Teaching and research laboratories mix liquids in flasks, dishes and microplates for hours at a time. They need a bench-top orbital platform shaker: a level platform that moves in a horizontal circle without turning. Users load vessels from above, switch the shaker on, set the speed by hand while it runs, and leave it. They need no timer or display, but must see that it is on.

Vessels differ from day to day, so users must be able to secure them wherever they stand, without tools. Drips are common. They must not reach the drive, and the platform must come off for washing. The shaker is wiped with water, detergent or 70% ethanol and is never autoclaved. The laboratories already have the power adapter. About 1,500 shakers are needed a year.

| Need | Target or limit |
|---|---|
| Orbit, at every corner | 20 ± 0.5 mm diameter |
| Speed | 50 to 300 rpm |
| Load, spread evenly about the middle | 5 kg |
| Flat loading area | at least 300 × 200 mm |
| Vessels secured at 300 rpm | two standing free, each 64 to 131 mm across and up to 1.2 kg |
| Bench space, including motion | at most 420 × 320 mm |
| Height of empty platform, with any rim | at most 110 mm |
| Mass, without loose accessories | at most 7 kg |
| Stability | no creeping on a dry bench, empty or full, at any speed |
| Supply | 24 V DC, 1 A; barrel plug 5.5 × 2.1 mm, centre positive, 10 mm deep |
| Taking the platform off | no tools, at most 80 N |
| Room | 4 to 45 °C |

# The design

## A sideways pull as large as the weight

At 300 rpm a point on a 10 mm radius accelerates at 0.010 × 31.4² = 9.9 m/s², almost exactly gravity. The 5 kg load therefore pulls sideways with 49 N, in a direction that turns five times a second. A 1.2 kg flask pushes with 12 N. These forces decide the crank, the balance, the feet and the way vessels are held.

## Choosing the motion, the drive and the hold

| Choice | Alternative | Why it loses |
|---|---|---|
| Three equal cranks in a triangle | Two cranks | Twice a turn both throws lie along the line of centres, where the table can flip out of parallel |
| | One crank and crossed slides | Two sliding layers add height and reverse on every orbit |
| Belt, 5.2 : 1 | Motor directly on the crank | 0.06 N m at a 10 mm throw gives 6 N; through the belt it gives 31 N |
| Fixed counterweight for 3.1 kg | None | At full load the feet need a friction of about 0.65 |
| | Weight for the full load | Empty, the feet need about 0.74 |
| Magnetic stops on a steel tray | Screwed clamps | Each vessel size needs its own clamp, and the floor needs holes |
| | Sticky mat | Its grip falls when it is wet or dusty |

## One rigid post and two soft ones

The cranks stand at (0, 40), (−70, −50) and (70, −50) mm. Each has a 10 mm throw. Three rigid posts in one plate would fight over every error of centres and throws, so only the driven post's bearing is rigid in the plate. The idlers' bearings have 0.3 mm of room all round and sit in O-rings squeezed by 15%.

The driven crank may then have to carry the whole inertia force: (1.7 + 5) kg × 9.9 = 66 N. It acts 19.8 mm above the journal's weakest section, a 7.6 mm undercut. The stress is 66 × 19.8 / (π × 7.6³ / 32) = 30 MPa. If all 66 N of weight also stood on this 10 mm throw, it would add 66 × 10 / 43 = 15 MPa. Belt pull and tall ware add to this, and the counterweight relieves it. Even tripled for the undercut's notch, 45 MPa becomes 135 MPa, while this steel, cold drawn, yields at about 375 MPa. The upper journal bearing carries 66 × 36.5 / 14 = 172 N, a twentieth of a 608's dynamic rating of about 3.3 kN. So 8 mm journals in 608 bearings suffice for the steady load; fatigue under the belt's pull has yet to be worked out.

## Balancing a load that changes

The table weighs 1.7 kg. I balance it with 1.4 kg of ware, a common load. The counterweight is a 12 mm steel segment of 0.66 kg with its centre 47 mm off the axis, which gives 31 kg mm, or 3.1 kg at 10 mm.

- Empty: (3.1 − 1.7) × 9.9 / (6.0 × 9.8) = 0.24 friction needed at the feet.
- With 5 kg: (6.7 − 3.1) × 9.9 / (11 × 9.8) = 0.33.

The segment's 82 mm radius passes the idlers' bearing housings with 3 mm to spare. Its top clears the drive plate by 2.5 mm.

## Keeping the platform low

From the bench up: feet 12, panel 1, drive base 4, bearing well 21, crank neck 8, web 5, post shoulder 2.5, post bearing 7 and drive plate 4 mm. That makes 64.5 mm. Grommet flanges and stand-offs bring the tray's underside to 75 mm, and its 20 mm rims end at 95 mm.

The motor fits beside this stack because it hangs through a cut-out in the drive base, 1 mm above the panel. Its pulley has a 25 mm pitch diameter against 130 mm, so the motor turns at 1,560 rpm for 300 rpm at the tray. At 103 mm centres the belt's path is 477 mm, which stretches a 450 mm belt by 6%. Slots in the motor bracket adjust this.

## A tray that lifts off and sheds drips

The tray is 1.5 mm steel, so magnets hold anywhere on its unpierced floor. Four welded stand-offs end in coned pins that snap through grommets in the drive plate. Each 12 mm stand-off sweeps a 32 mm circle inside a 37 mm opening, leaving 2.5 mm. A 2 mm raised collar turns drips away from each opening, and the tray overhangs them all.

Six stops can ring two flasks with three each. A stop's magnet pulls about 60 N through its rubber sole (estimate). At a friction of 0.5 it resists 30 N sideways.

## Controls on a wet bench

The dial, button and lamp sit on a 51° front slope. An analog circuit compares the dial's setting with the motor's Hall pulses, so speed should hold as the load changes. The dial's hub runs in a grommet, and a rubber washer seals the lamp. The button keeps a gap of 0.45 mm all round, which a soft, clear cap covers, and the board behind it is varnished.

## Pieces and processes at 1,500 a year

Laser cutting, bending and turning need no costly tools at this volume. The plastic pieces have thin walls, catches and ribs, which suit moulding.

| Pieces | Material | Process | What it asks of the shape |
|---|---|---|---|
| Tray | DC01 steel, 1.5 mm | laser, bend, weld, powder coat | slits at bend ends; welds underneath, before coating |
| Housing | DC01, 1 mm | punch, bend, powder coat | holes clear of bends |
| Cheeks | DC01, 1 mm | laser, bend, weld into housing | outline follows housing's inside |
| Bottom panel; motor bracket | DX51D, 1 mm; DC01, 1.5 mm | laser, bend | flanges long enough to bend |
| Drive base; counterweight | S235, 4 and 12 mm | laser, drill in a jig | flat outlines |
| Drive plate | aluminium 6061-T6, 4 mm | laser, drill in a jig | flat outline |
| Wells, bearing housings, spacers, pulleys | 6061-T6 | turn, drill | lead-ins at bearing seats |
| Cranks | 11SMnPb30 steel | turn, grind journal | undercut for the wheel; posts offset in one fixture |
| Stand-offs | S235 | turn | pins leave room for powder |
| Dial | PC | injection mould | even walls, draft |
| Hub, bezel, button, stops | ABS | injection mould | the same; side cores for the bezel |
| Stop soles, lamp seal | EPDM sheet | die cut; laser | even thickness |
| Button cap | clear silicone | compression mould | thin, even wall; no undercut |
| Control board | FR4 | place, solder, varnish | parts clear of screws |

Bought: nine 608 bearings, a 24 V, 15 W brushless motor, belt, suction feet, grommets, O-rings, magnets, potentiometer, latching switch, lamp, socket and fasteners.

## Assembly lets the cranks find their centres

1. Weld the cheeks and studs into the housing and the stand-offs to the tray, then coat both.
2. Screw the feet through the panel into the drive base.
3. Join pulley and counterweight to the driven crank. Press the bearings into the wells, with a spacer between the inner rings, then press in the cranks and clip them.
4. Fit the motor and the driven well. Leave the idlers' wells loose and fit the belt.
5. Lower the drive plate onto the posts and secure it. Turn the drive by hand, then tighten the idlers' wells.
6. Fit controls and socket to the housing, connect the leads and close it from below.
7. Trim the top speed with the shaker held, fit the dial, glue the cap over the button, then push the tray on.

## Check against the brief

| Target | Verdict |
|---|---|
| Orbit 20 ± 0.5 mm | To be tested: the throws give 20 mm, but grommets, O-rings and feet yield under load. If the O-rings give up their 0.3 mm of room, the orbit's radius at the corners errs by up to 0.3 × 178 / 70 = 0.8 mm, against 0.25 mm allowed, because the idlers hold the table only along their throws. Their stiffness must be calculated; if they give more than 0.05 mm, they must be firmer or the room smaller |
| 50 to 300 rpm | To be tested; 300 rpm needs 1,560 of the motor's rated 2,000 rpm |
| 5 kg | To be tested; about 45 MPa calculated in the driven journal, before belt pull and tall ware |
| Loading area, at least 300 × 200 mm | Met: 349 × 236 mm flat |
| Two vessels secured | To be tested: up to 12 / cos 30° = 14 N on one of three stops, against an estimated 30 N grip, 18 N wet; whether tall vessels tip over the 45 mm stops is still to be calculated |
| Bench space, at most 420 × 320 mm | Met: 375 × 280 mm with motion, without the supply plug, which has 40 mm left behind the housing |
| Height, at most 110 mm | Met: 95 mm |
| Mass, at most 7 kg | Met: 5.7 kg design figure; the pieces add up to about 6.0 kg |
| No creeping, dry bench | To be tested: friction needed is 0.24 empty, 0.33 full |
| Supply | Plug met: 5.5 × 2.1 mm, 10 mm deep, centre positive; current to be tested, limited to about 0.95 A by estimate |
| Tray off without tools, 80 N | To be tested: estimated 60 N |
| 4 to 45 °C, wiping, drips | To be tested, the button's cap above all |
| 1,500 a year | Processes suit it; not costed |

Four weak spots decide the feet, the stops, the magnets and the button:

- One fixed weight can't balance every load. A full tray at top speed pushes with (6.7 − 3.1) × 9.9 = 36 N. On a wet bench, at a friction of 0.3, plain feet would hold only 0.3 × 11 × 9.8 = 32 N, and the shaker could creep, even over the edge. Each foot therefore has a suction lip round a solid core, which keeps it low and stiff sideways. Suction has to add about 3 N a foot, or 10 kPa on the 300 mm² under its lip. A rough bench lets air in, so only a trial can show that the feet hold. They also make the shaker harder to move.
- A 5 kg group leaning on two stops puts (49 − 15) / 2 = 17 N on each, if the vessels' own friction is 0.3. On a wet tray that friction falls, the push nears 25 N and the stops, which then grip with about 18 N, can slide. A push at a stop's top tips it at about 19 N. The instructions, still to be written, must therefore keep the six stops to two vessels, as the brief asks, and call for an extra set of ten, not in the model yet, with heavier groups. Four stops a side then take 49 / 4 = 12 N each, and leave 349 − 2 × 29 = 291 mm by 236 − 2 × 29 = 178 mm between them.
- The magnets' pull through thin steel is an estimate, so a sample must be measured before ordering.
- Without a cap, liquid would enter round the button. The silicone cap over button and bezel is glued to the housing and leaves the on-off mark in sight, though it stiffens the press by about 1 N (estimate).

The instructions, the calculations still open and these trials hold up its release:

1. Run an empty and a full tray on a dry and a wet bench, and measure the orbit.
2. Run a 5 kg group on a wet tray, with four stops a side.
3. Drip and wipe over the button's cap, and check that the switch latches through it.
4. Run two vessels of the smallest and largest size at 300 rpm, and measure speed range, current and the pull that frees the tray, also at 4 and 45 °C.

design.py (build123d, millimetres) builds the pieces and their assembly, and ends with product, the parts list, where each made piece names the folder of its shop programs. Its other words: bodies: what moves as one, the first standing still; joins: how the copies of a body hold; joints: a tree, each at 0 in the pose drawn; after: joints that move first; holds_by: the pair that keeps a setting, or hand, or load; loose: taken away before the rest moves; flexible: thin and springy; stops: copies that meet at the end of a range; loops: pins that close a linkage; couples: gears, screws, belts and cables; order: each copy with the way it comes from, and how far; show: about six seconds of the product at work; comes_out: pulls right out; along: threaded on before the wire is fixed; beside: lies by the product; bends: pressed aside as the other moves; in_place: wound, tied or threaded where it sits; carries: the load of its use; yearly: how many are made in a year; spec: the ratings, loads, sizes and flows of such a product; harnesses: wires and cables with their ends, holds and runs, cut to length. Part 1 of 2:

FILE: design.py
"""Analog orbital platform shaker: 20 mm orbit, 50 to 300 rpm, 5 kg, 24 V."""
import math

from build123d import *


UP = (Align.CENTER, Align.CENTER, Align.MIN)
DOWN = (Align.CENTER, Align.CENTER, Align.MAX)
M3_CLEAR, M4_CLEAR = 3.4, 4.5
CSK = {3: 6.72, 4: 8.96}  # heads of ISO 10642

# Housing
WIDTH, DEPTH, HEIGHT, SHEET = 295, 280, 55, 1
LIP, FRONT_ANGLE, BACK_ANGLE = 12.5, 51, 69
BEND_R, TOP_R = 1, 6  # inside radii
CHEEK_FLANGE, CLINCH_HOLE, COVER_HOLE = 13, 4.2, 4  # the panel's holes take up the welds' scatter
COVER_SCREWS = [(x, y) for x in (-140, 140) for y in (-65, 65)]
OPENING, COLLAR_D, COLLAR_H = 37, 42, 2  # raised openings shed drips
CONTROLS_UP, DIAL_X, BUTTON_X, LAMP_X = 25.5, 19, 78, 101  # up the slope, and across it
CONTROL_HOLE, DIAL_HOLE, LAMP_HOLE, INDEX_D, INDEX_H = 22, 14, 3.5, 2.5, 0.5  # behind the controls
SOCKET_X, SOCKET_UP, SOCKET_L, NUT_SEAT, TAG_L, TAG_PITCH = 100, 18, 14, 2, 4.5, 4
SOCKET_HOLE, SOCKET_FLATS = 12.2, 11.2  # a double D, in which the M12 socket can't turn
GROMMET_WALL, DIAL_LIP, TRAY_LIP = 2, 1.5, 0.8  # the wall is as thick as the flange and its overhang

# Bottom panel and feet
FOOT_D, FOOT_H, FOOT_SEAT, FOOT_LIP_D = 20, 12, 3.4, 30
FEET = [(x, y) for x in (-126, 126) for y in (-92, 122)]
PANEL_W, PANEL_D, PANEL_RIM, PANEL_RIM_W = 290, 277, 10, 264

# Tray
TRAY_W, TRAY_D, TRAY_H, TRAY_T, TRAY_R = 355, 242, 20, 1.5, 1.5
RIM_SHORT, RIM_ROUND = 14.5, 10
RELIEF = 1.5  # slits free the ends of each bend
CORNER_CUT, NOTCH_W, NOTCH_IN = 8.5, 6, 10
TRAY_GAP, ORBIT_Y = 7, 3
TRAY_LIFT = 30  # pulled up so far, it is free
THROW = 10  # half the orbit

# Drive
CRANKS = [(0, 40), (-70, -50), (70, -50)]  # the driven one first
STANDOFFS = [(x, ORBIT_Y + y) for x in (-110, 110) for y in (-62, 62)]
STANDOFF_D, PIN_HOLE = 12, 12  # the tray's stand-offs end in pins, which plug into grommets in the drive plate
PIN_D, PIN_BEAD, BEAD_L, PIN_TIP, PIN_CONE = 7.9, 8.5, 0.8, 1.5, 6  # coated, the pin fills the grommet's bore of 8
BORE, RACE, BEARING_W = 8, 22, 7  # ball bearing 608
SEAT_D, JOURNAL_D, POST_D = RACE - 0.01, BORE + 0.005, BORE - 0.02  # M7, k5, and a slip fit that a screw clamps
UNDERCUT_D = BORE - 0.4  # the grinding wheel runs out here
BASE_T, PLATE_T, PLATE_W, PLATE_D, PLATE_R, SCALLOP_R, KEY_HOLE = 4, 4, 246, 150, 13, 42, 10
BASE_HALF = [(50, -92), (112, -102), (133, -102), (133, -82), (92, -72), (92, -32), (50, 32), (133, 112), (133, 130), (112, 130), (25, 68)]
CUP_D, CUP_LIP, CUP_EYE, LEAD_IN, LEAD_L = 38, 1.5, 18, 0.3, 0.8  # wells and bearing housings
WELL_PCD, WELL_THREAD, WELL_DRILL, HOUSING_PCD = 30, 13, 16, 32
SPACER_D, SPACER_BORE, SPACER_H = 12, 8.1, 7  # between the inner rings, as long as the well's shoulder within 0.03
FLOAT_D, FLOAT_H = RACE + 0.6, BEARING_W + 0.2  # room for an idler's post bearing to shift and tilt in its O-ring
O_RING, O_CORD, O_GROOVE_D, O_GROOVE_W = 21.5, 2, 25.4, 2.65  # squeezed 15%
SHOULDER_D, NECK_H, WEB_D, WEB_T, WEB_PCD, POST_RISE = 11, 8, 32, 5, 22, 2.5
NECK_D, NECK_CHAMFER = SHOULDER_D - 0.03, 0.5  # the pulley's chamfer clears the neck's corner
POST_H, POST_THREAD, POST_DRILL = BEARING_W - 0.2, 9, 11.5
CLIP_D, CLIP_GROOVE, TAIL = 6, 0.8, 2.5  # groove for E-clip DIN 6799
CORD, GROOVE_R, PULLEY_T, LARGE_PITCH, SMALL_PITCH, PULLEY_RIM = 3, 1.8, 5.5, 130, 25, 2  # 5.2 : 1
CENTRES = 103  # stretches the 450 belt by 6%
HUB_D, HUB_H, SET_SCREW_Z, PULLEY_GAP, REAM_STOCK = 16, 11, 10, 2.5, 0.2
WEIGHT_R, WEIGHT_IN, WEIGHT_T = 82, 22, 12  # 0.66 kg at 47 balances the 1.7 kg table and 1.4 kg of ware
WEIGHT_SCREWS = [(-45, -25), (-45, 25)]
MOTOR_D, MOTOR_L, MOTOR_PCD, SPIGOT_D, SHAFT_D, SHAFT_FLAT, SHAFT_L, LEADS_Z = 50, 24, 40, 16, 5, 2, 17, -16
BRACKET_T, BRACKET_W, BRACKET_SPAN, BRACKET_L, BRACKET_SLIDE = 1.5, 52, 56, 92, 6
BRACKET_SCREWS = [(x, y) for x in (-39, 39) for y in (-15, 15)]
MOTOR_AT = (CRANKS[0][0], CRANKS[0][1] - CENTRES)

# Controls
DIAL_D, DIAL_TOP_D, DIAL_H, DIAL_GAP, DIAL_WALL, DIAL_RIBS = 43, 37, 6, 1.5, 1.8, 40
TICKS, TICK_FIRST, TICK_STEP, TICK_R, ZERO_AT = 10, 28, 22.5, 14, -15
DIAL_HEAD_D, DIAL_FLANGE = 13, DIAL_GAP + 1.2
DIAL_KEY_D, DIAL_KEY, DIAL_SHANK_D = 11.6, 5.2, 9.8
LAND_D, LAND_END = 10.3, 0.5  # a short, greased land on the shank seals in the mouth of its grommet's bore of 10
LAMP_SEAL_D, LAMP_SEAL_BORE, LAMP_SEAL_T = 12, 2.5, 0.5  # stretched round the 3 mm lamp
GLUE, RIB_R, RIB_CRUSH = 0.1, 0.6, 0.1  # a side: glue line, and crush ribs in push-on sockets
BEZEL_D, BEZEL_H, BEZEL_L, BUTTON_D, BUTTON_H, BUTTON_TRAVEL = 29, 3, 12, 18.5, 4, 2.5
CAP_D, CAP_WALL = 36, 0.7  # the soft cap over bezel and button
RIM_PLAY = 0.7  # lets the switch come right out
BUTTON_RIM = -BEZEL_L - RIM_PLAY - 1.2  # the back of the rim that keeps the button in
CATCH_W, CATCH_L, CATCH_SLOT, BARB, LEDGE = 5, 10.5, 1.2, 0.45, SHEET + 0.25  # the ledge leaves room for the sheet's coat
POT_D, POT_FLAT, POT_TOP, POT_FLAT_L, POT_TURN = 6, 1.5, 25, 7, 300  # 6 mm D shaft
STEM, STEM_TOP = 3.3, 12.5
BOARD_X, BOARD_Y, BOARD_T, BOARD_R = (-22, 120), (-17, 25), 1.6, 2
BOARD_SCREWS = [(x, y) for x in (0, 92) for y in (-12, 19)]
STUD_FLANGE, PILLAR_L, BOARD_HOLE = 1, 20, 3.7  # the board slides to centre the button
MOTOR_PLUG_Y, SUPPLY_PLUG_Y = 4, 10  # on the board's two ends
POT_PINS, POT_LUGS = [(x, -7.5) for x in (-2.5, 0, 2.5)], [(-4.8, 0), (4.8, 0)]
SWITCH_PINS, LAMP_PINS = [(x, y) for y in (-2.5, 2.5) for x in (-2.5, 0, 2.5)], [(-1.27, 0), (1.27, 0)]
STOP_D, STOP_H, STOP_WALL = 29, 45, 2.2  # high enough to keep a full litre bottle from tipping
MAGNET_D, MAGNET_H, SOLE_T = 25, 7, 0.5  # through its rubber sole it pulls 60 N on the tray, and grips with 30
STOP_X, STOP_LIFT = 60, 30  # one clings to the tray, beside the place of a 250 ml flask; pulled up so far, it clears the rim
SPARE_STOPS = [(36 * k - 72, DEPTH / 2 + 20) for k in range(5)]  # the others stand behind the shaker until needed

# Levels above the bench
BOTTOM = FOOT_H + SHEET
BASE_TOP = BOTTOM + BASE_T
STACK = 2 * BEARING_W + SPACER_H
CRANK_Z = BASE_TOP + STACK
WEB_Z = CRANK_Z + NECK_H
PULLEY_Z = WEB_Z - PULLEY_T
POST_Z = WEB_Z + WEB_T + POST_RISE
PLATE_Z = POST_Z + BEARING_W
TRAY_Z = BOTTOM + HEIGHT + TRAY_GAP
PLATE_TOP = PLATE_Z + PLATE_T
STANDOFF_H = TRAY_Z - PLATE_TOP - GROMMET_WALL
MOTOR_Z = PULLEY_Z - PULLEY_GAP
BOARD_BACK = SHEET + STUD_FLANGE + PILLAR_L  # the board's face, behind the slope's face

# The two slopes, in the housing's coordinates
FRONT_RUN, BACK_RUN = ((HEIGHT - LIP) / math.tan(math.radians(a)) for a in (FRONT_ANGLE, BACK_ANGLE))
SLOPE = Location((0, -DEPTH / 2, LIP), (FRONT_ANGLE, 0, 0)) * Pos(0, CONTROLS_UP)
INDEX_AT = (DIAL_X + TICK_R * math.cos(math.radians(ZERO_AT)), TICK_R * math.sin(math.radians(ZERO_AT)))
REAR = Pos(SOCKET_X, DEPTH / 2, LIP) * Rot(Z=180) * Rot(X=BACK_ANGLE) * Pos(0, SOCKET_UP)


def circle_of(pcd, count, start=90):
    return [(pcd / 2 * math.cos(a), pcd / 2 * math.sin(a)) for a in (math.radians(start + 360 * k / count) for k in range(count))]


WELL_SCREWS, HOUSING_SCREWS, WEB_SCREWS, MOTOR_SCREWS = circle_of(WELL_PCD, 3), circle_of(HOUSING_PCD, 3), circle_of(WEB_PCD, 3, 60), circle_of(MOTOR_PCD, 4)
AT_WELLS, AT_HOUSINGS = ([(x + u, y + v) for x, y in CRANKS for u, v in screws] for screws in (WELL_SCREWS, HOUSING_SCREWS))
AT_BRACKET = [(MOTOR_AT[0] + x, MOTOR_AT[1] + y) for x, y in BRACKET_SCREWS]


# ---------------------------------------------------------------- sheet metal
def housing_side(inset):
    """The housing seen from the side (y, z): its outside, or with inset = SHEET its inside."""
    y = DEPTH / 2
    with BuildSketch() as side:
        Polygon((-y, -LIP), (y, -LIP), (y, LIP), (y - BACK_RUN, HEIGHT), (FRONT_RUN - y, HEIGHT), (-y, LIP), align=None)
        _, lips, tops = side.vertices().group_by(Axis.Y)
        fillet(tops, TOP_R + SHEET)
        fillet(lips, BEND_R + SHEET)
        if inset:
            offset(amount=-inset)
        split(bisect_by=Plane.XZ, keep=Keep.BOTTOM)
    return side.sketch


def make_housing():
    with BuildPart() as housing:
        with BuildSketch(Plane.YZ):
            add(housing_side(0))
            add(housing_side(SHEET), mode=Mode.SUBTRACT)
        extrude(amount=WIDTH / 2, both=True)
        for z, mode in ((HEIGHT, Mode.ADD), (HEIGHT - SHEET, Mode.SUBTRACT)):
            with Locations(*[(x, y, z) for x, y in STANDOFFS]):
                Cone(COLLAR_D / 2 + COLLAR_H, COLLAR_D / 2, COLLAR_H, align=UP, mode=mode)
        with Locations(*[(x, y, HEIGHT + COLLAR_H) for x, y in STANDOFFS]):
            Hole(OPENING / 2, SHEET)
        for x, d in ((DIAL_X, DIAL_HOLE), (BUTTON_X, CONTROL_HOLE), (LAMP_X, LAMP_HOLE)):
            with Locations(SLOPE * Pos(x, 0)):
                Hole(d / 2, 2 * SHEET)
        for z, mode in ((0, Mode.ADD), (-SHEET, Mode.SUBTRACT)):
            with Locations(SLOPE * Pos(*INDEX_AT, z)):
                Cylinder(INDEX_D / 2, INDEX_H, align=UP, mode=mode)  # the half-sheared pip that the clear dial's scale is read against
        with BuildSketch(REAR):
            Circle(SOCKET_HOLE / 2)
            Rectangle(2 * SOCKET_HOLE, SOCKET_FLATS, mode=Mode.INTERSECT)
        extrude(amount=-2 * SHEET, mode=Mode.SUBTRACT)
    return housing.part


def angle_section(leg, rise, t, r):
    """An L with its outer corner at the origin: one leg runs to -x, the other to +y."""
    with BuildSketch() as section:
        for inset, mode in ((0, Mode.ADD), (t, Mode.SUBTRACT)):
            with BuildSketch(mode=mode) as face:
                Polygon((-leg, inset), (-inset, inset), (-inset, rise), (-leg, rise), align=None)
                fillet(face.vertices().sort_by_distance((0, 0, 0))[0], r + t - inset)
    return section.sketch


def make_cheek_right():
    """Welded into the housing's end and ground flush; its outer face is x = 0."""
    with BuildPart() as cheek:
        with BuildSketch(Plane.XZ):
            add(angle_section(CHEEK_FLANGE, HEIGHT, SHEET, BEND_R))
        extrude(amount=DEPTH / 2, both=True)
        with BuildSketch(Plane.YZ):
            add(housing_side(SHEET))
        extrude(amount=-CHEEK_FLANGE, mode=Mode.INTERSECT)
        with Locations(*[(x - WIDTH / 2, y, SHEET) for x, y in COVER_SCREWS if x > 0]):
            Hole(CLINCH_HOLE / 2, SHEET)
    return cheek.part


def make_cheek_left():
    return mirror(make_cheek_right(), Plane.YZ)


def panel_floor():
    with BuildSketch() as floor:
        RectangleRounded(PANEL_W, PANEL_D - 2 * (BEND_R + SHEET) - 1, 3)
        Rectangle(PANEL_RIM_W, PANEL_D - 2 * (BEND_R + SHEET))
        for spots, d in ((COVER_SCREWS, COVER_HOLE), (FEET + AT_WELLS + AT_BRACKET, M4_CLEAR)):
            with Locations(*spots):
                Circle(d / 2, mode=Mode.SUBTRACT)
    return floor.sketch


def make_bottom_panel():
    with BuildPart() as panel:
        extrude(panel_floor(), SHEET)
        with BuildSketch(Plane.YZ):
            with Locations((PANEL_D / 2, 0)):
                add(angle_section(PANEL_RIM, PANEL_RIM, SHEET, BEND_R))
            mirror(about=Plane.YZ)
        extrude(amount=PANEL_RIM_W / 2, both=True)
    return panel.part


def tray_floor():
    """The flat floor, up to where the rims' bends begin, with an ear on each side of each corner notch."""
    x, y, bend, ear = TRAY_W / 2, TRAY_D / 2, TRAY_R + TRAY_T, RIM_SHORT - RELIEF
    with BuildSketch() as floor:
        Polygon((0, 0), (x - bend, 0), (x - bend, y - RIM_SHORT), (x - bend - RELIEF, y - RIM_SHORT), (x - bend - RELIEF, y - ear), (x, y - ear), (x, y - CORNER_CUT),
                (x - CORNER_CUT, y), (x - ear, y), (x - ear, y - bend - RELIEF), (x - RIM_SHORT, y - bend - RELIEF), (x - RIM_SHORT, y - bend), (0, y - bend), align=None)
        with Locations((x, y)):
            SlotCenterToCenter(2 * NOTCH_IN * math.sqrt(2), NOTCH_W, rotation=45, mode=Mode.SUBTRACT)
        fillet([v for v in floor.vertices() if min(v.X - x + ear, v.Y - y + ear) > -0.01 and max(v.X - x, v.Y - y) > -bend], 1)
        mirror(about=Plane.YZ)
        mirror(about=Plane.XZ)
    return floor.sketch


def tray_rim(side):
    """The rim of a side of that length, along y, outside on x = 0."""
    with BuildPart() as rim:
        with BuildSketch(Plane.XZ):
            add(angle_section(2 * (TRAY_R + TRAY_T), TRAY_H, TRAY_T, TRAY_R))
            with Locations((-TRAY_R - TRAY_T, 0)):
                Rectangle(TRAY_H, TRAY_H, align=(Align.MAX, Align.MIN), mode=Mode.SUBTRACT)
        extrude(amount=side / 2 - RIM_SHORT, both=True)
        fillet(rim.edges().filter_by(Axis.X).group_by(Axis.Z)[-1], RIM_ROUND)
    return rim.part


def make_tray():
    with BuildPart() as tray:
        extrude(tray_floor(), TRAY_T)
        with PolarLocations(TRAY_W / 2, 2):
            add(tray_rim(TRAY_D))
        with PolarLocations(TRAY_D / 2, 2, start_angle=90):
            add(tray_rim(TRAY_W))
    return tray.part


def make_motor_bracket():
    """A hat section; the motor hangs under it, and the slots set the belt's tension."""
    t, x, top = BRACKET_T, BRACKET_SPAN / 2, MOTOR_Z - BASE_TOP + BRACKET_T
    with BuildPart() as bracket:
        with BuildSketch(Plane.XZ):
            with Locations(Location((x + t, top), (180, 0, 0))):
                add(angle_section(x + t, top / 2, t, t))
            with Locations(Location((x, 0), (0, 180, 0))):
                add(angle_section(BRACKET_L / 2 - x, top / 2, t, t))
        extrude(amount=BRACKET_W / 2, both=True)
        mirror(about=Plane.YZ)
        extrude(bracket_holes(), top, mode=Mode.SUBTRACT)
    return bracket.part


def bracket_holes(spread=0):
    with BuildSketch() as holes:
        Circle(SPIGOT_D / 2 + 0.15)
        with Locations(*MOTOR_SCREWS):
            Circle(M3_CLEAR / 2)
        with Locations(*[(x + math.copysign(spread, x), y) for x, y in BRACKET_SCREWS]):
            SlotCenterToCenter(BRACKET_SLIDE, M4_CLEAR, rotation=90)
    return holes.sketch


# ---------------------------------------------------------------- drive
def base_blank():
    """Its arms carry the drive's weight straight to the feet."""
    with BuildSketch() as blank:
        Polygon(*BASE_HALF, *[(-x, y) for x, y in reversed(BASE_HALF)], align=None)
        fillet(blank.vertices(), 7)
        with Locations((MOTOR_AT[0], MOTOR_AT[1] + BRACKET_SLIDE / 2 - MOTOR_D / 2)):
            SlotCenterToCenter(MOTOR_D, BRACKET_SPAN, rotation=90, mode=Mode.SUBTRACT)
        with Locations(*CRANKS):
            Circle(CUP_EYE / 2, mode=Mode.SUBTRACT)
    return blank.sketch


def make_drive_base():
    with BuildPart() as base:
        extrude(base_blank(), BASE_T)
        with Locations(*AT_WELLS):
            Hole(M4_CLEAR / 2)
        with Locations(*FEET, *AT_BRACKET):
            Hole(4 / 2)  # M4
    return base.part


def plate_blank():
    with BuildSketch() as blank:
        with Locations((0, ORBIT_Y)):
            RectangleRounded(PLATE_W, PLATE_D, PLATE_R)
            with GridLocations(PLATE_W, 0, 2, 1):
                Circle(SCALLOP_R, mode=Mode.SUBTRACT)
        with Locations(*CRANKS):
            Circle(CUP_EYE / 2, mode=Mode.SUBTRACT)
        with Locations(*STANDOFFS):
            Circle(PIN_HOLE / 2, mode=Mode.SUBTRACT)
        with Locations(*[(x, y - THROW) for x, y in AT_BRACKET if y > MOTOR_AT[1]]):
            Circle(KEY_HOLE / 2, mode=Mode.SUBTRACT)  # with the table pushed back, a key reaches the screws that tension the belt
    return blank.sketch


def make_drive_plate():
    with BuildPart() as plate:
        extrude(plate_blank(), PLATE_T)
        with Locations(*[(x, y, PLATE_T) for x, y in AT_HOUSINGS]):
            CounterSinkHole(M3_CLEAR / 2, CSK[3] / 2, counter_sink_angle=90)
    return plate.part


def bearing_seat(d, depth):
    """The room for a bearing, with a lead-in at its mouth on z = 0."""
    return turned((0, 0), (d / 2 + LEAD_IN, 0), (d / 2, LEAD_L), (d / 2, depth), (0, depth))


def cup(length, d, depth):
    with BuildPart() as body:
        Cylinder(CUP_D / 2, length, align=UP)
        chamfer(body.edges().filter_by(GeomType.CIRCLE), 0.3)
        Hole(CUP_EYE / 2)
        add(bearing_seat(d, depth), mode=Mode.SUBTRACT)
    return body.part


def make_bearing_well():
    """A 608 bearing is pressed into each end, against the shoulder between them."""
    with BuildPart() as well:
        add(cup(STACK, SEAT_D, BEARING_W))
        with Locations(Location((0, 0, STACK), (180, 0, 0))):
            add(bearing_seat(SEAT_D, BEARING_W), mode=Mode.SUBTRACT)
        with Locations(*WELL_SCREWS):
            Cylinder(4 / 2, WELL_THREAD, align=UP, mode=Mode.SUBTRACT)  # M4
            Cylinder(3.3 / 2, WELL_DRILL, align=UP, mode=Mode.SUBTRACT)
    return well.part


def make_post_housing(d=SEAT_D, depth=BEARING_W):
    """Holds a 608 bearing between its lip and the drive plate."""
    with BuildPart() as housing:
        add(cup(depth + CUP_LIP, d, depth))
        with Locations(*HOUSING_SCREWS):
            Hole(3 / 2)  # M3
    return housing.part


def make_idler_housing():
    """Its bearing floats in an O-ring, which takes up the differences between the three cranks."""
    with BuildPart() as housing:
        add(make_post_housing(FLOAT_D, FLOAT_H))
        with Locations((0, 0, BEARING_W / 2)):
            Cylinder(O_GROOVE_D / 2, O_GROOVE_W, mode=Mode.SUBTRACT)
    return housing.part


def ring(outside, bore, height):
    with BuildPart() as body:
        Cylinder(outside / 2, height, align=UP)
        Hole(bore / 2)
    return body.part


def make_bearing_spacer():
    """It backs the upper inner ring while the crank is pressed in, so that no force crosses the balls."""
    return ring(SPACER_D, SPACER_BORE, SPACER_H)


def pin_outline():
    """(r, z) from the tip to the shoulder on z = 0: the cone finds the grommet, and the bead catches under it."""
    bead = -PLATE_T - 2 * GROMMET_WALL - BEAD_L / 2
    return [(PIN_TIP / 2, bead - BEAD_L - PIN_CONE), (PIN_BEAD / 2, bead - BEAD_L), (PIN_BEAD / 2, bead), (PIN_D / 2, bead + BEAD_L), (PIN_D / 2, 0), (STANDOFF_D / 2, 0)]


def make_standoff():
    pin = pin_outline()
    return turned((0, pin[0][1]), *pin, (STANDOFF_D / 2, STANDOFF_H), (0, STANDOFF_H))


def make_crank():
    """Journal below z = 0, then neck, web and the post on the throw."""
    with BuildPart() as crank:
        Cylinder(JOURNAL_D / 2, STACK + TAIL, align=DOWN)
        for z, d in ((-STACK, CLIP_D), (0, UNDERCUT_D)):
            with Locations((0, 0, z - CLIP_GROOVE)):
                add(ring(NECK_D, d, CLIP_GROOVE), mode=Mode.SUBTRACT)
        Cylinder(NECK_D / 2, NECK_H, align=UP)
        with Locations((0, 0, NECK_H)):
            Cylinder(WEB_D / 2, WEB_T, align=UP)
            with Locations(*WEB_SCREWS):
                Hole(4 / 2)  # M4, for the pulley; the idlers are the same piece
        with Locations((THROW, 0, NECK_H + WEB_T)):
            Cylinder(SHOULDER_D / 2, POST_RISE, align=UP)
            Cylinder(POST_D / 2, POST_RISE + POST_H, align=UP)
        ends = crank.edges().filter_by(GeomType.CIRCLE).sort_by(Axis.Z)
        chamfer([ends[0], ends[-1]], 0.4)
        with Locations((THROW, 0, NECK_H + WEB_T + POST_RISE + POST_H)):
            CounterBoreHole(3.3 / 2, 4 / 2, POST_THREAD, POST_DRILL)  # M4
    return crank.part


def sheave(pitch):
    with BuildPart() as wheel:
        with BuildSketch(Plane.XZ):
            Rectangle(pitch / 2 + PULLEY_RIM, PULLEY_T, align=(Align.MIN, Align.MIN))
            with Locations((pitch / 2 - CORD / 2 + GROOVE_R + CORD, PULLEY_T / 2)):
                SlotCenterToCenter(2 * CORD, 2 * GROOVE_R, mode=Mode.SUBTRACT)
        revolve()
    return wheel.part


def make_large_pulley():
    with BuildPart() as pulley:
        add(sheave(LARGE_PITCH))
        with Locations((0, 0, PULLEY_T)):
            CounterSinkHole(SHOULDER_D / 2, SHOULDER_D / 2 + NECK_CHAMFER, counter_sink_angle=90)
        with Locations(*WEIGHT_SCREWS):
            Hole(M4_CLEAR / 2)
        with Locations(*[Location(at, (180, 0, 0)) for at in WEB_SCREWS]):
            CounterSinkHole(M4_CLEAR / 2, CSK[4] / 2, counter_sink_angle=90)
    return pulley.part


def make_motor_pulley():
    with BuildPart() as pulley:
        add(sheave(SMALL_PITCH))
        Cylinder(HUB_D / 2, PULLEY_T + HUB_H, align=UP)
        Hole((SHAFT_D - REAM_STOCK) / 2)
        Cylinder(SHAFT_D / 2, SHAFT_L - PULLEY_GAP, align=UP, mode=Mode.SUBTRACT)  # the shaft bottoms where the reaming ends
        with Locations(Location((0, 0, SET_SCREW_Z), (0, 90, 0))):
            Cylinder(3 / 2, HUB_D, align=UP, mode=Mode.SUBTRACT)  # M3
    return pulley.part


def weight_blank():
    with BuildSketch() as blank:
        Circle(WEIGHT_R)
        split(bisect_by=Plane.YZ.offset(-WEIGHT_IN), keep=Keep.BOTTOM)
        fillet(blank.vertices().group_by(Axis.X)[-1], 3)
    return blank.sketch


def make_counterweight():
    with BuildPart() as weight:
        extrude(weight_blank(), WEIGHT_T, dir=(0, 0, 1))
        with Locations(*WEIGHT_SCREWS):
            Hole(4 / 2)  # M4
    return weight.part


# ---------------------------------------------------------------- mouldings and board; for dial, hub, bezel, button and cap z = 0 is the slope's face
def turned(*points):
    """The body of a half section (r, z) about z."""
    with BuildPart() as body:
        with BuildSketch(Plane.XZ):
            Polygon(*points, align=None)
        revolve()
    return body.part


def d_shape(d, flat):
    with BuildSketch() as shape:
        Circle(d / 2)
        with Locations((0, flat)):
            Rectangle(d, d, align=(Align.CENTER, Align.MIN), mode=Mode.SUBTRACT)
    return shape.sketch


def make_dial():
    r, top, ceiling, head, flange = DIAL_D / 2, DIAL_TOP_D / 2, DIAL_H - DIAL_WALL, DIAL_HEAD_D / 2 + GLUE, DIAL_FLANGE
    with BuildPart() as dial:
        add(turned((0, flange), (head + 0.8, flange), (head + 1, ceiling), (top - 1.4, ceiling), (r - 3.4, DIAL_GAP), (r, DIAL_GAP), (r - 0.05, flange),
                   (r - 1.7, flange), (top, DIAL_H), (head, DIAL_H), (head, DIAL_H - 1), (0, DIAL_H - 1)))
        fillet(dial.faces().sort_by(Axis.Z)[-1].outer_wire().edges(), 1.5)
        fillet(dial.edges().filter_by(GeomType.CIRCLE).filter_by_position(Axis.Z, ceiling - 0.01, ceiling + 0.01), 0.6)
        with Locations((0, 0, flange)):
            with PolarLocations(r - 2, DIAL_RIBS):
                Cone(0.8, 0.5, 1.6, align=UP)  # grip ribs
        extrude(d_shape(DIAL_KEY_D + 2 * GLUE, DIAL_KEY + GLUE), DIAL_H, mode=Mode.SUBTRACT)
        with BuildSketch(Plane.XY.offset(DIAL_H)):
            for k in range(TICKS):
                long = 3 * (k % 4 == 1)
                with PolarLocations(TICK_R - long / 2, 1, start_angle=TICK_FIRST + k * TICK_STEP):
                    Rectangle(2.6 + long, 0.7)
            with PolarLocations(TICK_R, 1, start_angle=ZERO_AT):
                RectangleRounded(4, 9, 1)  # marks the lowest speed
        extrude(amount=-0.4, mode=Mode.SUBTRACT)
    return dial.part


def make_dial_hub():
    """Tough ABS takes the press on the shaft, under which the clear dial would crack."""
    r, land, shank, seat, end = DIAL_HEAD_D / 2, LAND_D / 2, DIAL_SHANK_D / 2, DIAL_H - 1, POT_TOP - POT_FLAT_L - BOARD_BACK
    with BuildPart() as hub:
        add(turned((0, seat), (r, seat), (r - 0.05, seat + 1.6), (r - 1.5, seat + 1.6), (r - 2.5, seat + 1.2), (0, seat + 1.2)))
        with BuildSketch(Plane.XY.offset(seat)):
            add(d_shape(DIAL_KEY_D, DIAL_KEY))
        extrude(amount=DIAL_FLANGE - seat, taper=0.6)
        add(turned((0, DIAL_FLANGE), (land, DIAL_FLANGE), (land - 0.03, LAND_END), (shank, LAND_END - 0.5), (shank - 0.04, end + 0.4), (shank - 0.3, end), (0, end)))
        with BuildSketch(Plane.XY.offset(end)):
            add(d_shape(POT_D + 0.26, POT_FLAT + 0.13))
        extrude(amount=POT_FLAT_L - 2.8, taper=0.6, mode=Mode.SUBTRACT)
        with BuildSketch(Plane.XY.offset(end)):
            add(d_shape(POT_D + 0.1, POT_FLAT + 0.05))
            with PolarLocations(POT_D / 2 + RIB_R - RIB_CRUSH, 2, start_angle=-150, angular_range=240):
                Circle(RIB_R, mode=Mode.SUBTRACT)  # crush ribs grip the shaft's end
            with Locations((0, POT_FLAT + RIB_R - RIB_CRUSH)):
                Circle(RIB_R, mode=Mode.SUBTRACT)
        extrude(amount=POT_FLAT_L + 0.1, mode=Mode.SUBTRACT)
    return hub.part


def bezel_bore():
    r = BUTTON_D / 2 + 0.3
    return turned((0, BEZEL_H), (r, BEZEL_H), (r + 0.14, -BEZEL_L), (0, -BEZEL_L))


def make_bezel():
    r, barrel = BEZEL_D / 2, CONTROL_HOLE / 2 - 0.15
    with BuildPart() as bezel:
        with BuildSketch(Plane.XZ) as section:
            Polygon((0, BEZEL_H), (r - 3, BEZEL_H), (r - 0.1, 1.2), (r, 0), (barrel, 0), (barrel - 0.11, -BEZEL_L), (0, -BEZEL_L), align=None)
            fillet([v for v in section.vertices() if v.X > barrel and v.Y > 0], 1.5)
        revolve()
        Box(BEZEL_D, CATCH_W + 2 * CATCH_SLOT, CATCH_L, align=DOWN, mode=Mode.SUBTRACT)
        with BuildPart():  # two catches spring out behind the sheet
            tip = CONTROL_HOLE / 2 + BARB
            add(turned((0, -CATCH_L), (barrel - 0.1, -CATCH_L), (barrel - 0.04, -4), (tip, -LEDGE - 0.4), (tip, -LEDGE), (0, -LEDGE)))
            Box(BEZEL_D, CATCH_W, CATCH_L, align=DOWN, mode=Mode.INTERSECT)
        add(bezel_bore(), mode=Mode.SUBTRACT)
    return bezel.part


def make_button():
    r, under, ceiling, stem = BUTTON_D / 2, -BEZEL_L - RIM_PLAY, BUTTON_H - 1.9, STEM_TOP - BOARD_BACK
    with BuildPart() as button:
        with BuildSketch(Plane.XZ):
            with BuildLine():
                Polyline((0, BUTTON_H), (0, ceiling), (r - 1.65, ceiling), (r - 1.5, BUTTON_RIM), (r + 1.5, BUTTON_RIM), (r + 1.5, under), (r, under), (r - 0.15, BEZEL_H + 0.2))
                TangentArc((0, BUTTON_H), (r - 0.15, BEZEL_H + 0.2), tangent=(1, 0))
            make_face()
        revolve()
        with BuildSketch(Plane.XY.offset(ceiling)):
            RectangleRounded(STEM + 2.6, STEM + 2.6, 1.2)
        extrude(amount=stem - 1.5 - ceiling, taper=0.6)
        fillet(button.edges().filter_by_position(Axis.Z, ceiling - 0.01, ceiling + 0.01).filter_by(Plane.XY), 0.5)
        with BuildSketch(Plane.XY.offset(stem)):
            Circle(STEM / 2 - 0.15)  # the stem's corners seat round this core
        extrude(amount=ceiling - stem, taper=0.6, mode=Mode.SUBTRACT)
        with BuildSketch(Plane.XY.offset(stem)):
            Rectangle(STEM + 0.1, STEM + 0.1)
            with PolarLocations(STEM / 2 + RIB_R - RIB_CRUSH, 4):
                Circle(RIB_R, mode=Mode.SUBTRACT)  # crush ribs grip the switch's stem
        extrude(amount=-2, mode=Mode.SUBTRACT)
        with BuildSketch(Plane.XY.offset(BUTTON_H)):  # the sunk on-off ring and bar
            Circle(5.4)
            Circle(4.4, mode=Mode.SUBTRACT)
            SlotOverall(5.5, 1, rotation=90)
        extrude(amount=-0.6, mode=Mode.SUBTRACT)
    return button.part


def make_button_cap():
    """Soft and clear, it keeps liquid from the gap round the button; its flange is glued to the slope."""
    r, w, roof = BEZEL_D / 2 + 0.4, CAP_WALL, BUTTON_H + RIM_PLAY + 0.1
    return turned((r, 0), (CAP_D / 2, 0), (CAP_D / 2, w), (r + w, w), (r + w, 2), (r - 2.6, BEZEL_H + 1.1), (5.1, roof + w), (0, roof + w),
                  (0, roof), (5, roof), (r - 2.9, BEZEL_H + 0.4), (r, 1.6))


def make_vessel_stop():
    r, seat = STOP_D / 2, MAGNET_D / 2 + GLUE
    with BuildPart() as stop:
        add(turned((seat + 0.08, 0), (r, 0), (r - 0.6, STOP_H), (0, STOP_H), (0, STOP_H - STOP_WALL), (r - 0.7 - STOP_WALL, STOP_H - STOP_WALL), (r - 0.25 - STOP_WALL, MAGNET_H), (seat, MAGNET_H)))
        ceiling, top = stop.edges().filter_by(GeomType.CIRCLE).sort_by(Axis.Z)[-2:]
        fillet(top, 3)
        fillet(ceiling, 1)
    return stop.part


def make_stop_sole():
    with BuildPart() as sole:
        Cylinder(STOP_D / 2, SOLE_T, align=UP)
    return sole.part


def make_lamp_seal():
    return ring(LAMP_SEAL_D, LAMP_SEAL_BORE, LAMP_SEAL_T)


def make_control_board():
    with BuildPart() as board:
        with BuildSketch():
            with Locations((sum(BOARD_X) / 2, sum(BOARD_Y) / 2)):
                RectangleRounded(BOARD_X[1] - BOARD_X[0], BOARD_Y[1] - BOARD_Y[0], BOARD_R)
            for x, pins, d in ((0, BOARD_SCREWS, BOARD_HOLE), (DIAL_X, POT_PINS, 1.1), (BUTTON_X, SWITCH_PINS, 0.9), (LAMP_X, LAMP_PINS, 0.9)):
                with Locations(*[(x + u, v) for u, v in pins]):
                    Circle(d / 2, mode=Mode.SUBTRACT)
            with Locations(*[(DIAL_X + u, v) for u, v in POT_LUGS]):
                SlotOverall(2.6, 1.3, rotation=90, mode=Mode.SUBTRACT)
        extrude(amount=BOARD_T)
    return board.part


# ---------------------------------------------------------------- bought parts
def make_screw(d, length, sunk=False):
    """Button head ISO 7380, or countersunk ISO 10642."""
    r, high = d / 2, 0.55 * d
    shank = [(0, -length), (0.78 * r, -length), (r, 0.12 * d - length)]
    head = [(r, r - CSK[d] / 2), (CSK[d] / 2, 0), (0, 0)] if sunk else [(r, 0), (1.9 * r, 0), (1.9 * r, 0.15 * high), (1.5 * r, 0.65 * high), (0.8 * r, high), (0, high)]
    with BuildPart() as screw:
        add(turned(*shank, *head))
        with BuildSketch(Plane.XY.offset(0 if sunk else high)):
            RegularPolygon((d + 1) / 4, 6, major_radius=False)
        extrude(amount=-0.35 * d, mode=Mode.SUBTRACT)
    return screw.part


def make_set_screw():
    with BuildPart() as screw:
        add(turned((0, -5), (1.15, -5), (1.5, -4.64), (1.5, 0), (0, 0)))
        with BuildSketch():
            RegularPolygon(0.75, 6, major_radius=False)
        extrude(amount=-2, mode=Mode.SUBTRACT)
    return screw.part


def make_outer_ring():
    with BuildPart() as outer:
        add(ring(RACE, 13, BEARING_W))
        chamfer(outer.edges().filter_by(GeomType.CIRCLE).group_by(SortBy.RADIUS)[-1], 0.3)
    return outer.part


def make_e_clip():
    with BuildPart() as clip:
        add(ring(12, CLIP_D, 0.7))
        with BuildSketch():
            Polygon((0, -2.6), (2, -2.6), (6, -3.5), (6, 3.5), (2, 2.6), (0, 2.6), align=None)
        extrude(amount=0.7, mode=Mode.SUBTRACT)
    return clip.part


def make_grommet(hole, panel, lip):
    """The panel reaches down from z = 0. The coned lip pushes through it, and can't fold back once the bore is filled."""
    r, w = hole / 2, GROMMET_WALL
    with BuildPart() as grommet:
        add(turned((r - w, w), (r + w, w), (r + w, 0), (r, 0), (r, -panel), (r + lip, -panel), (r + lip, -panel - w / 4), (r - w / 4, -panel - w), (r - w, -panel - w)))
        fillet(grommet.faces().sort_by(Axis.Z)[-1].edges(), w / 4)
    return grommet.part


def make_belt():
    big, small = LARGE_PITCH / 2, SMALL_PITCH / 2
    a = math.asin((big - small) / CENTRES)
    p, q = (big * math.cos(a), -big * math.sin(a)), (small * math.cos(a), -CENTRES - small * math.sin(a))
    with BuildPart() as belt:
        with BuildLine() as cord:
            run = Line(p, q)
            ThreePointArc(q, (0, -CENTRES - small), (-q[0], q[1]))
            Line((-q[0], q[1]), (-p[0], p[1]))
            ThreePointArc((-p[0], p[1]), (0, big), p)
        with BuildSketch(Plane(run @ 0, z_dir=run % 0)):
            Circle(CORD / 2)
        sweep(path=cord.wire())
    return belt.part


def make_motor():
    with BuildPart() as motor:
        Cylinder(MOTOR_D / 2, MOTOR_L, align=DOWN)
        fillet(motor.edges().sort_by(Axis.Z)[0], 2)
        Cylinder(SPIGOT_D / 2, 2, align=UP)
        with Locations((0, -MOTOR_D / 2, LEADS_Z)):
            Box(14, 4, 5)  # where the leads come out
        with Locations(*MOTOR_SCREWS):
            Hole(3 / 2, 5.5)  # M3
        Hole(SHAFT_D / 2 + 0.05, MOTOR_L - 4)
    return motor.part


def make_motor_shaft():
    with BuildPart() as shaft:
        with Locations((0, 0, SHAFT_L)):
            Cylinder((SHAFT_D - 0.02) / 2, SHAFT_L + MOTOR_L - 4.1, align=DOWN)
            with Locations((SHAFT_FLAT + SHAFT_D / 2, 0)):
                Box(SHAFT_D, SHAFT_D, 10, align=DOWN, mode=Mode.SUBTRACT)
    return shaft.part


def make_foot():
    """It stands on its solid core; the lip round it, drawn pressed flat, holds by suction."""
    r, lip, bench = FOOT_D / 2, FOOT_LIP_D / 2, -FOOT_H
    return turned((2.15, 0), (r, 0), (r, bench + 3), (lip, bench + 0.8), (lip, bench), (lip - 2, bench), (r - 1, bench + 1.5), (r - 1.5, bench),
                  (4.5, bench), (4.5, -FOOT_SEAT), (5.3, -FOOT_SEAT), (5.3, 1 - FOOT_SEAT), (2.15, 1 - FOOT_SEAT))


def make_foot_washer():
    return turned((2.15, -FOOT_SEAT), (5.3, -FOOT_SEAT), (5.3, 1 - FOOT_SEAT), (2.15, 1 - FOOT_SEAT))


def make_pillar():
    with BuildPart() as pillar:
        with BuildSketch():
            RegularPolygon(5.5 / 2, 6, major_radius=False, rotation=30)
            Circle(3 / 2, mode=Mode.SUBTRACT)
        extrude(amount=PILLAR_L)
    return pillar.part


def make_potentiometer():
    with BuildPart() as pot:
        Box(9.5, 10.6, 10, align=UP)
        Cylinder(3.5, 15, align=UP)
        with Locations((0, -5.5, 5)):
            Box(8.5, 4.5, 1.6)
        with Locations(*[(x, y, -3.5) for x, y in POT_PINS]):
            Box(0.9, 0.5, 8.5, align=UP)
        with Locations(*[(x, y, -3.5) for x, y in POT_LUGS]):
            Box(0.8, 1.8, 13.5, align=UP)
        with Locations((0, 0, 15)):
            Hole(POT_D / 2 + 0.06, 7)
    return pot.part


def make_potentiometer_shaft():
    with BuildPart() as shaft:
        with Locations((0, 0, POT_TOP)):
            Cylinder(POT_D / 2, POT_TOP - 8.1, align=DOWN)
            with Locations((0, POT_FLAT + POT_D / 2)):
                Box(POT_D, POT_D, POT_FLAT_L, align=DOWN, mode=Mode.SUBTRACT)
    return shaft.part


def make_switch():
    with BuildPart() as switch:
        Box(8.5, 8.5, 8.2, align=UP)
        with Locations((0, 0, 7.5)):
            Box(STEM + 0.2, STEM + 0.2, 1, align=UP, mode=Mode.SUBTRACT)
            Box(STEM + 1.2, STEM + 1.2, BUTTON_TRAVEL + 1.1, align=DOWN, mode=Mode.SUBTRACT)
        with Locations(*SWITCH_PINS):
            Box(0.6, 0.3, 3.5, align=DOWN)
    return switch.part


def make_switch_stem():
    with BuildPart() as stem:
        with Locations((0, 0, 7.45)):
            Box(STEM + 1, STEM + 1, 1, align=DOWN)
            Box(STEM, STEM, STEM_TOP - 7.45, align=UP)
    return stem.part


def make_lamp():
    with BuildPart() as lamp:
        add(turned((0, 0), (2, 0), (2, BOARD_BACK - 4), (1.5, BOARD_BACK - 4), (1.5, BOARD_BACK + 1), (0, BOARD_BACK + 1)))
        fillet(lamp.edges().sort_by(Axis.Z)[-1], 1.4)
        with Locations(*LAMP_PINS):
            Box(0.5, 0.5, 3.5, align=DOWN)
    return lamp.part


def make_socket():
    """Takes the adapter's barrel plug 5.5 x 2.1."""
    with BuildPart() as socket:
        Cylinder(6, SOCKET_L, align=DOWN)  # M12 x 1
        Box(12, 11, 2 * SOCKET_L, mode=Mode.INTERSECT)
        Cylinder(6.9, 2, align=UP)
        chamfer(socket.edges().group_by(Axis.Z)[-1], 0.5)
        with Locations((0, 0, 2)):
            Hole(6.3 / 2, 10)
    return socket.part


def make_socket_contacts():
    with BuildPart() as contacts:
        with Locations((0, 0, -8)):
            Cylinder(1, 9, align=UP)
        fillet(contacts.edges().group_by(Axis.Z)[-1], 0.6)
        with Locations(*[(0, y, -SOCKET_L) for y in (-TAG_PITCH, 0, TAG_PITCH)]):  # sleeve, centre pin, and a switch tag that stays free
            Box(2.2, 0.4, TAG_L, align=DOWN)
            with Locations((0, 0, -0.65 * TAG_L)):
                Cylinder(0.28 * 2.2, 2, rotation=(90, 0, 0), mode=Mode.SUBTRACT)
    return contacts.part


def make_socket_nut():
    with BuildPart() as nut:
        with BuildSketch(Plane.XY.offset(-NUT_SEAT)):
            RegularPolygon(7, 6, major_radius=False, rotation=30)
            Circle(6.02, mode=Mode.SUBTRACT)
        extrude(amount=-4.3)
    return nut.part


def make_tie_mount():
    with BuildPart() as mount:
        Box(12.5, 12.5, 1, align=UP)
        Box(6, 5, 3.6, align=UP)
        with Locations((0, 0, 1)):
            Box(3.4, 5, 1.5, align=UP, mode=Mode.SUBTRACT)
    return mount.part

STAND = Rot(Z=90)  # on the bench the controls face +x
FLIP = Rot(X=180)
COVER = Pos(0, 0, BOTTOM)
FACE, BACK = COVER * SLOPE, COVER * REAR
BOARD, TAGS = FACE * Pos(0, 0, -BOARD_BACK), BACK * Pos(0, 0, -SOCKET_L - TAG_L)
DRIVEN, MOTOR, TABLE = Pos(*CRANKS[0]), Pos(*MOTOR_AT, MOTOR_Z), Pos(THROW, 0)
RACES = [(x, y, z) for x, y in CRANKS for z in (BASE_TOP, CRANK_Z - BEARING_W)] + [(x + THROW, y, POST_Z) for x, y in CRANKS]
STOPS = [TABLE * Pos(STOP_X, ORBIT_Y, TRAY_Z + TRAY_T)] + [Pos(*at) for at in SPARE_STOPS]
TIES = [Pos(-45, -122, BOTTOM)] + [Pos(WIDTH / 2 - SHEET, y, 34) * Rot(Y=-90) * Rot(Z=90) for y in (-55, 40)]

if __name__ == "__main__":
    m3x6, m4x8, m4x10, m4x12, m4x16 = (make_screw(*size) for size in ((3, 6), (4, 8), (4, 10), (4, 12), (4, 16)))
    sunk_m3, sunk_m4 = make_screw(3, 10, sunk=True), make_screw(4, 10, sunk=True)
    well, idler_housing, spacer, crank, standoff = make_bearing_well(), make_idler_housing(), make_bearing_spacer(), make_crank(), make_standoff()
    inner, outer, clip, washer = ring(12.5, BORE, BEARING_W), make_outer_ring(), make_e_clip(), ring(12, 4.3, 1)
    foot, foot_washer, pillar, tie_mount, stop = make_foot(), make_foot_washer(), make_pillar(), make_tie_mount(), make_vessel_stop()
    clinch = turned((1.5, -0.9), (2.1, -0.9), (2.1, 0), (3.15, 0), (3.15, 1.5), (1.5, 1.5))
    stud = turned((0, 0), (2.25, 0), (2.25, STUD_FLANGE), (1.35, STUD_FLANGE), (1.35, 2), (1.5, 2), (1.5, 6), (0, 6))
    magnet, sole = Solid.make_cylinder(MAGNET_D / 2, MAGNET_H), make_stop_sole()
    o_ring, tray_grommet = Solid.make_torus((O_RING + O_CORD) / 2, O_CORD / 2), make_grommet(PIN_HOLE, PLATE_T, TRAY_LIP)
    assembly = Compound(children=[
        Pos(0, 0, FOOT_H) * make_bottom_panel(),  # Bottom panel-1
        COVER * make_housing(),  # Housing-1
        COVER * Pos(-WIDTH / 2, 0) * make_cheek_left(),  # Cheek left-1
        COVER * Pos(WIDTH / 2, 0) * make_cheek_right(),  # Cheek right-1
        *[Pos(*at, BOTTOM + SHEET) * clinch for at in COVER_SCREWS],  # Clinch nut
        *[Pos(*at, FOOT_H) * FLIP * m3x6 for at in COVER_SCREWS],  # Cover screw
        *[Pos(*at, FOOT_H) * foot for at in FEET],  # Foot
        *[Pos(*at, FOOT_H) * foot_washer for at in FEET],  # Foot washer
        *[Pos(*at, FOOT_H - FOOT_SEAT) * FLIP * m4x10 for at in FEET],  # Foot screw
        Pos(0, 0, BOTTOM) * make_drive_base(),  # Drive base-1
        *[Pos(*at, BASE_TOP) * well for at in CRANKS],  # Bearing well
        *[Pos(*at, FOOT_H) * FLIP * m4x16 for at in AT_WELLS],  # Well screw
        *[Pos(*at) * inner for at in RACES],  # Inner ring
        *[Pos(*at) * outer for at in RACES],  # Outer ring
        *[Pos(*at, BASE_TOP + BEARING_W) * spacer for at in CRANKS],  # Bearing spacer
        *[Pos(*at, CRANK_Z) * crank for at in CRANKS],  # Crank
        *[Pos(*at, BASE_TOP - 0.75) * clip for at in CRANKS],  # E-clip
        DRIVEN * Pos(0, 0, PULLEY_Z) * make_large_pulley(),  # Large pulley-1
        *[DRIVEN * Pos(*at, PULLEY_Z) * FLIP * sunk_m4 for at in WEB_SCREWS],  # Pulley screw
        DRIVEN * Pos(0, 0, WEB_Z) * make_counterweight(),  # Counterweight-1
        *[DRIVEN * Pos(*at, PULLEY_Z) * FLIP * m4x12 for at in WEIGHT_SCREWS],  # Weight screw
        DRIVEN * Pos(0, 0, PULLEY_Z + PULLEY_T / 2) * make_belt(),  # Belt-1
        Pos(*MOTOR_AT, BASE_TOP) * make_motor_bracket(),  # Motor bracket-1
        *[Pos(*at, BASE_TOP + BRACKET_T) * washer for at in AT_BRACKET],  # Bracket washer
        *[Pos(*at, BASE_TOP + BRACKET_T + 1) * m4x8 for at in AT_BRACKET],  # Bracket screw
        MOTOR * make_motor(),  # Motor-1
        MOTOR * make_motor_shaft(),  # Motor shaft-1
        *[MOTOR * Pos(*at, BRACKET_T) * m3x6 for at in MOTOR_SCREWS],  # Motor screw
        Pos(*MOTOR_AT, PULLEY_Z) * make_motor_pulley(),  # Motor pulley-1
        Pos(*MOTOR_AT, PULLEY_Z + SET_SCREW_Z) * Pos(SHAFT_FLAT + 5, 0) * Rot(Y=90) * make_set_screw(),  # Set screw-1
        TABLE * Pos(0, 0, PLATE_Z) * make_drive_plate(),  # Drive plate-1
        TABLE * DRIVEN * Pos(0, 0, PLATE_Z) * Rot(Y=180) * make_post_housing(),  # Post housing-1
        *[TABLE * Pos(*at, PLATE_Z) * Rot(Y=180) * idler_housing for at in CRANKS[1:]],  # Idler housing
        *[TABLE * Pos(*at, POST_Z + BEARING_W / 2) * o_ring for at in CRANKS[1:]],  # O-ring
        *[TABLE * Pos(*at, PLATE_TOP) * sunk_m3 for at in AT_HOUSINGS],  # Plate screw
        *[TABLE * Pos(*at, PLATE_Z) * washer for at in CRANKS],  # Post washer
        *[TABLE * Pos(*at, PLATE_Z + 1) * m4x8 for at in CRANKS],  # Post screw
        *[TABLE * Pos(*at, PLATE_TOP) * tray_grommet for at in STANDOFFS],  # Tray grommet
        *[TABLE * Pos(*at, PLATE_TOP + GROMMET_WALL) * standoff for at in STANDOFFS],  # Stand-off
        TABLE * Pos(0, ORBIT_Y, TRAY_Z) * make_tray(),  # Tray-1
        *[FACE * Pos(*at, -SHEET) * FLIP * stud for at in BOARD_SCREWS],  # Weld stud
        *[BOARD * Pos(*at) * pillar for at in BOARD_SCREWS],  # Board pillar
        BOARD * Pos(0, 0, -BOARD_T) * make_control_board(),  # Control board-1
        *[BOARD * Pos(*at, -BOARD_T) * FLIP * m3x6 for at in BOARD_SCREWS],  # Board screw
        BOARD * Pos(DIAL_X, 0) * make_potentiometer(),  # Potentiometer-1
        BOARD * Pos(DIAL_X, 0) * make_potentiometer_shaft(),  # Potentiometer shaft-1
        BOARD * Pos(BUTTON_X, 0) * make_switch(),  # Power switch-1
        BOARD * Pos(BUTTON_X, 0) * make_switch_stem(),  # Switch stem-1
        BOARD * Pos(LAMP_X, 0) * make_lamp(),  # LED-1
        FACE * Pos(LAMP_X, 0, -SHEET - LAMP_SEAL_T) * make_lamp_seal(),  # Lamp seal-1
        FACE * Pos(DIAL_X, 0) * make_grommet(DIAL_HOLE, SHEET, DIAL_LIP),  # Dial grommet-1
        FACE * Pos(DIAL_X, 0) * make_dial(),  # Dial-1
        FACE * Pos(DIAL_X, 0) * make_dial_hub(),  # Dial hub-1
        FACE * Pos(BUTTON_X, 0) * make_bezel(),  # Bezel-1
        FACE * Pos(BUTTON_X, 0) * make_button(),  # Button-1
        FACE * Pos(BUTTON_X, 0) * make_button_cap(),  # Button cap-1
        BACK * make_socket(),  # DC socket-1
        BACK * make_socket_contacts(),  # Socket contacts-1
        BACK * Pos(0, 0, NUT_SEAT - SHEET) * make_socket_nut(),  # Socket nut-1
        *[at * tie_mount for at in TIES],  # Tie mount
        *[at * Pos(0, 0, SOLE_T) * stop for at in STOPS],  # Vessel stop
        *[at * Pos(0, 0, SOLE_T) * magnet for at in STOPS],  # Magnet
        *[at * sole for at in STOPS],  # Stop sole
    ]).locate(STAND)


def copies(name, *numbers):
    """Name-1 to Name-n for one number, or just those numbered."""
    return [f"{name}-{k}" for k in (range(1, numbers[0] + 1) if len(numbers) == 1 else numbers)]


def spot(place, *at):
    return [round(v, 4) for v in (STAND * place * Pos(*at)).position]


def way(place, *along):
    return spot(Location((0, 0, 0), place.orientation), *along)


def put(names, source=None, travel=30):
    return {"put": [names] if isinstance(names, str) else names, **({"from": source, "travel": travel} if source else {})}


def made(folder, material, finish):
    return {"folder": folder, "material": material, "finish": finish}


def unit(name, material, finish, grams, *threads):
    return {"bought": name, "material": material, "finish": finish, "grams": grams,
            "threads": [{"male": male, "d": d, "pitch": pitch, "from": a, "to": b} for male, d, pitch, a, b in threads]}


def bearing(k):
    return [f"Inner ring-{k}", f"Outer ring-{k}"]


def turning_with(k):
    return [f"Crank-{k}", *copies("Inner ring", 2 * k - 1, 2 * k, 6 + k), f"Bearing spacer-{k}", f"E-clip-{k}", f"Post washer-{k}", f"Post screw-{k}"]


def spindle(k, crank):
    """The bearings are pressed in by their outer rings, with a pilot through the spacer; the crank follows with the lower inner ring on the anvil."""
    return {"group": f"spindle {k}", "steps": [put(f"Bearing well-{k}"), put(bearing(2 * k), ABOVE), put(f"Bearing spacer-{k}", BELOW), put(bearing(2 * k - 1), BELOW),
                                               put(crank, ABOVE, 40), put(f"E-clip-{k}", LEFT)]}


BENCH = Pos()
ABOVE, BELOW, LEFT, RIGHT, OUT, IN = [0, 0, 1], [0, 0, -1], way(BENCH, -1, 0, 0), way(BENCH, 1, 0, 0), way(FACE, 0, 0, 1), way(FACE, 0, 0, -1)
SILVER, WHITE, ALU = "#cfd1d8 paint", "#ececea paint", "aluminium 6061-T6"
MOTOR_NAME = "brushless DC motor 50 x 24, 24 V 15 W, 2000 rpm, 0.06 N m, 8 poles, with Hall sensors, shaft 5"
HOUSINGS = ["Post housing-1", *copies("Idler housing", 2)]
PLUGS = [[f"Tray grommet-{k}", f"Stand-off-{k}"] for k in range(1, 5)]
FRONT_RIM = spot(TABLE, 0, ORBIT_Y - (TRAY_D - TRAY_T) / 2, TRAY_Z + TRAY_H - 4)
LOCKED = [("Post", 3, "Crank", 1), ("Pulley", 3, "Crank", 3), ("Weight", 2, "Counterweight", 2), ("Set", 1, "Motor pulley", 1),
          ("Well", 9, "Bearing well", 3), ("Motor", 4, "Motor", 4), ("Bracket", 4, "Drive base", 4), ("Foot", 4, "Drive base", 4),
          ("Board", 4, "Board pillar", 1), ("Cover", 4, "Clinch nut", 1)]  # screws, how many, what they go into, how many into each
ONE_ORBIT = 360 * LARGE_PITCH / SMALL_PITCH  # degrees at the motor
MOTOR_LEADS = [*[(net, f"AWG24 {colour}", 0.95) for net, colour in zip("UVW", ("yellow", "green", "blue"))],
               *[(net, f"AWG26 {colour}", 0.02) for net, colour in (("+5V", "red"), ("H1", "orange"), ("H2", "white"), ("H3", "brown"), ("GND", "black"))]]
POT_NAME, SWITCH_NAME = "PCB potentiometer 9 mm, 10k linear, M7 bush, D shaft 15", "PCB latching push switch 8.5 x 8.5, self-locking"
SOCKET_NAME, FOOT_NAME = "DC barrel socket, panel 5.5 x 2.1, M12, 24 V 1 A", "rubber suction foot 30 x 12 with a solid core, screw hole M4, 9 kg"
WASHER = unit("large or penny washer ISO7093 M4, 12 x 1, zinc steel", "zinc steel", "zinc steel", 0.8)

product = {
    "name": "Analog orbital platform shaker, 20 mm orbit",
    "yearly": 1500,
    "pieces": {
        "Tray": made("tray", "steel DC01", WHITE),
        "Housing": made("housing", "steel DC01", SILVER),
        "Cheek left": made("cheek_left", "steel DC01", SILVER),
        "Cheek right": made("cheek_right", "steel DC01", SILVER),
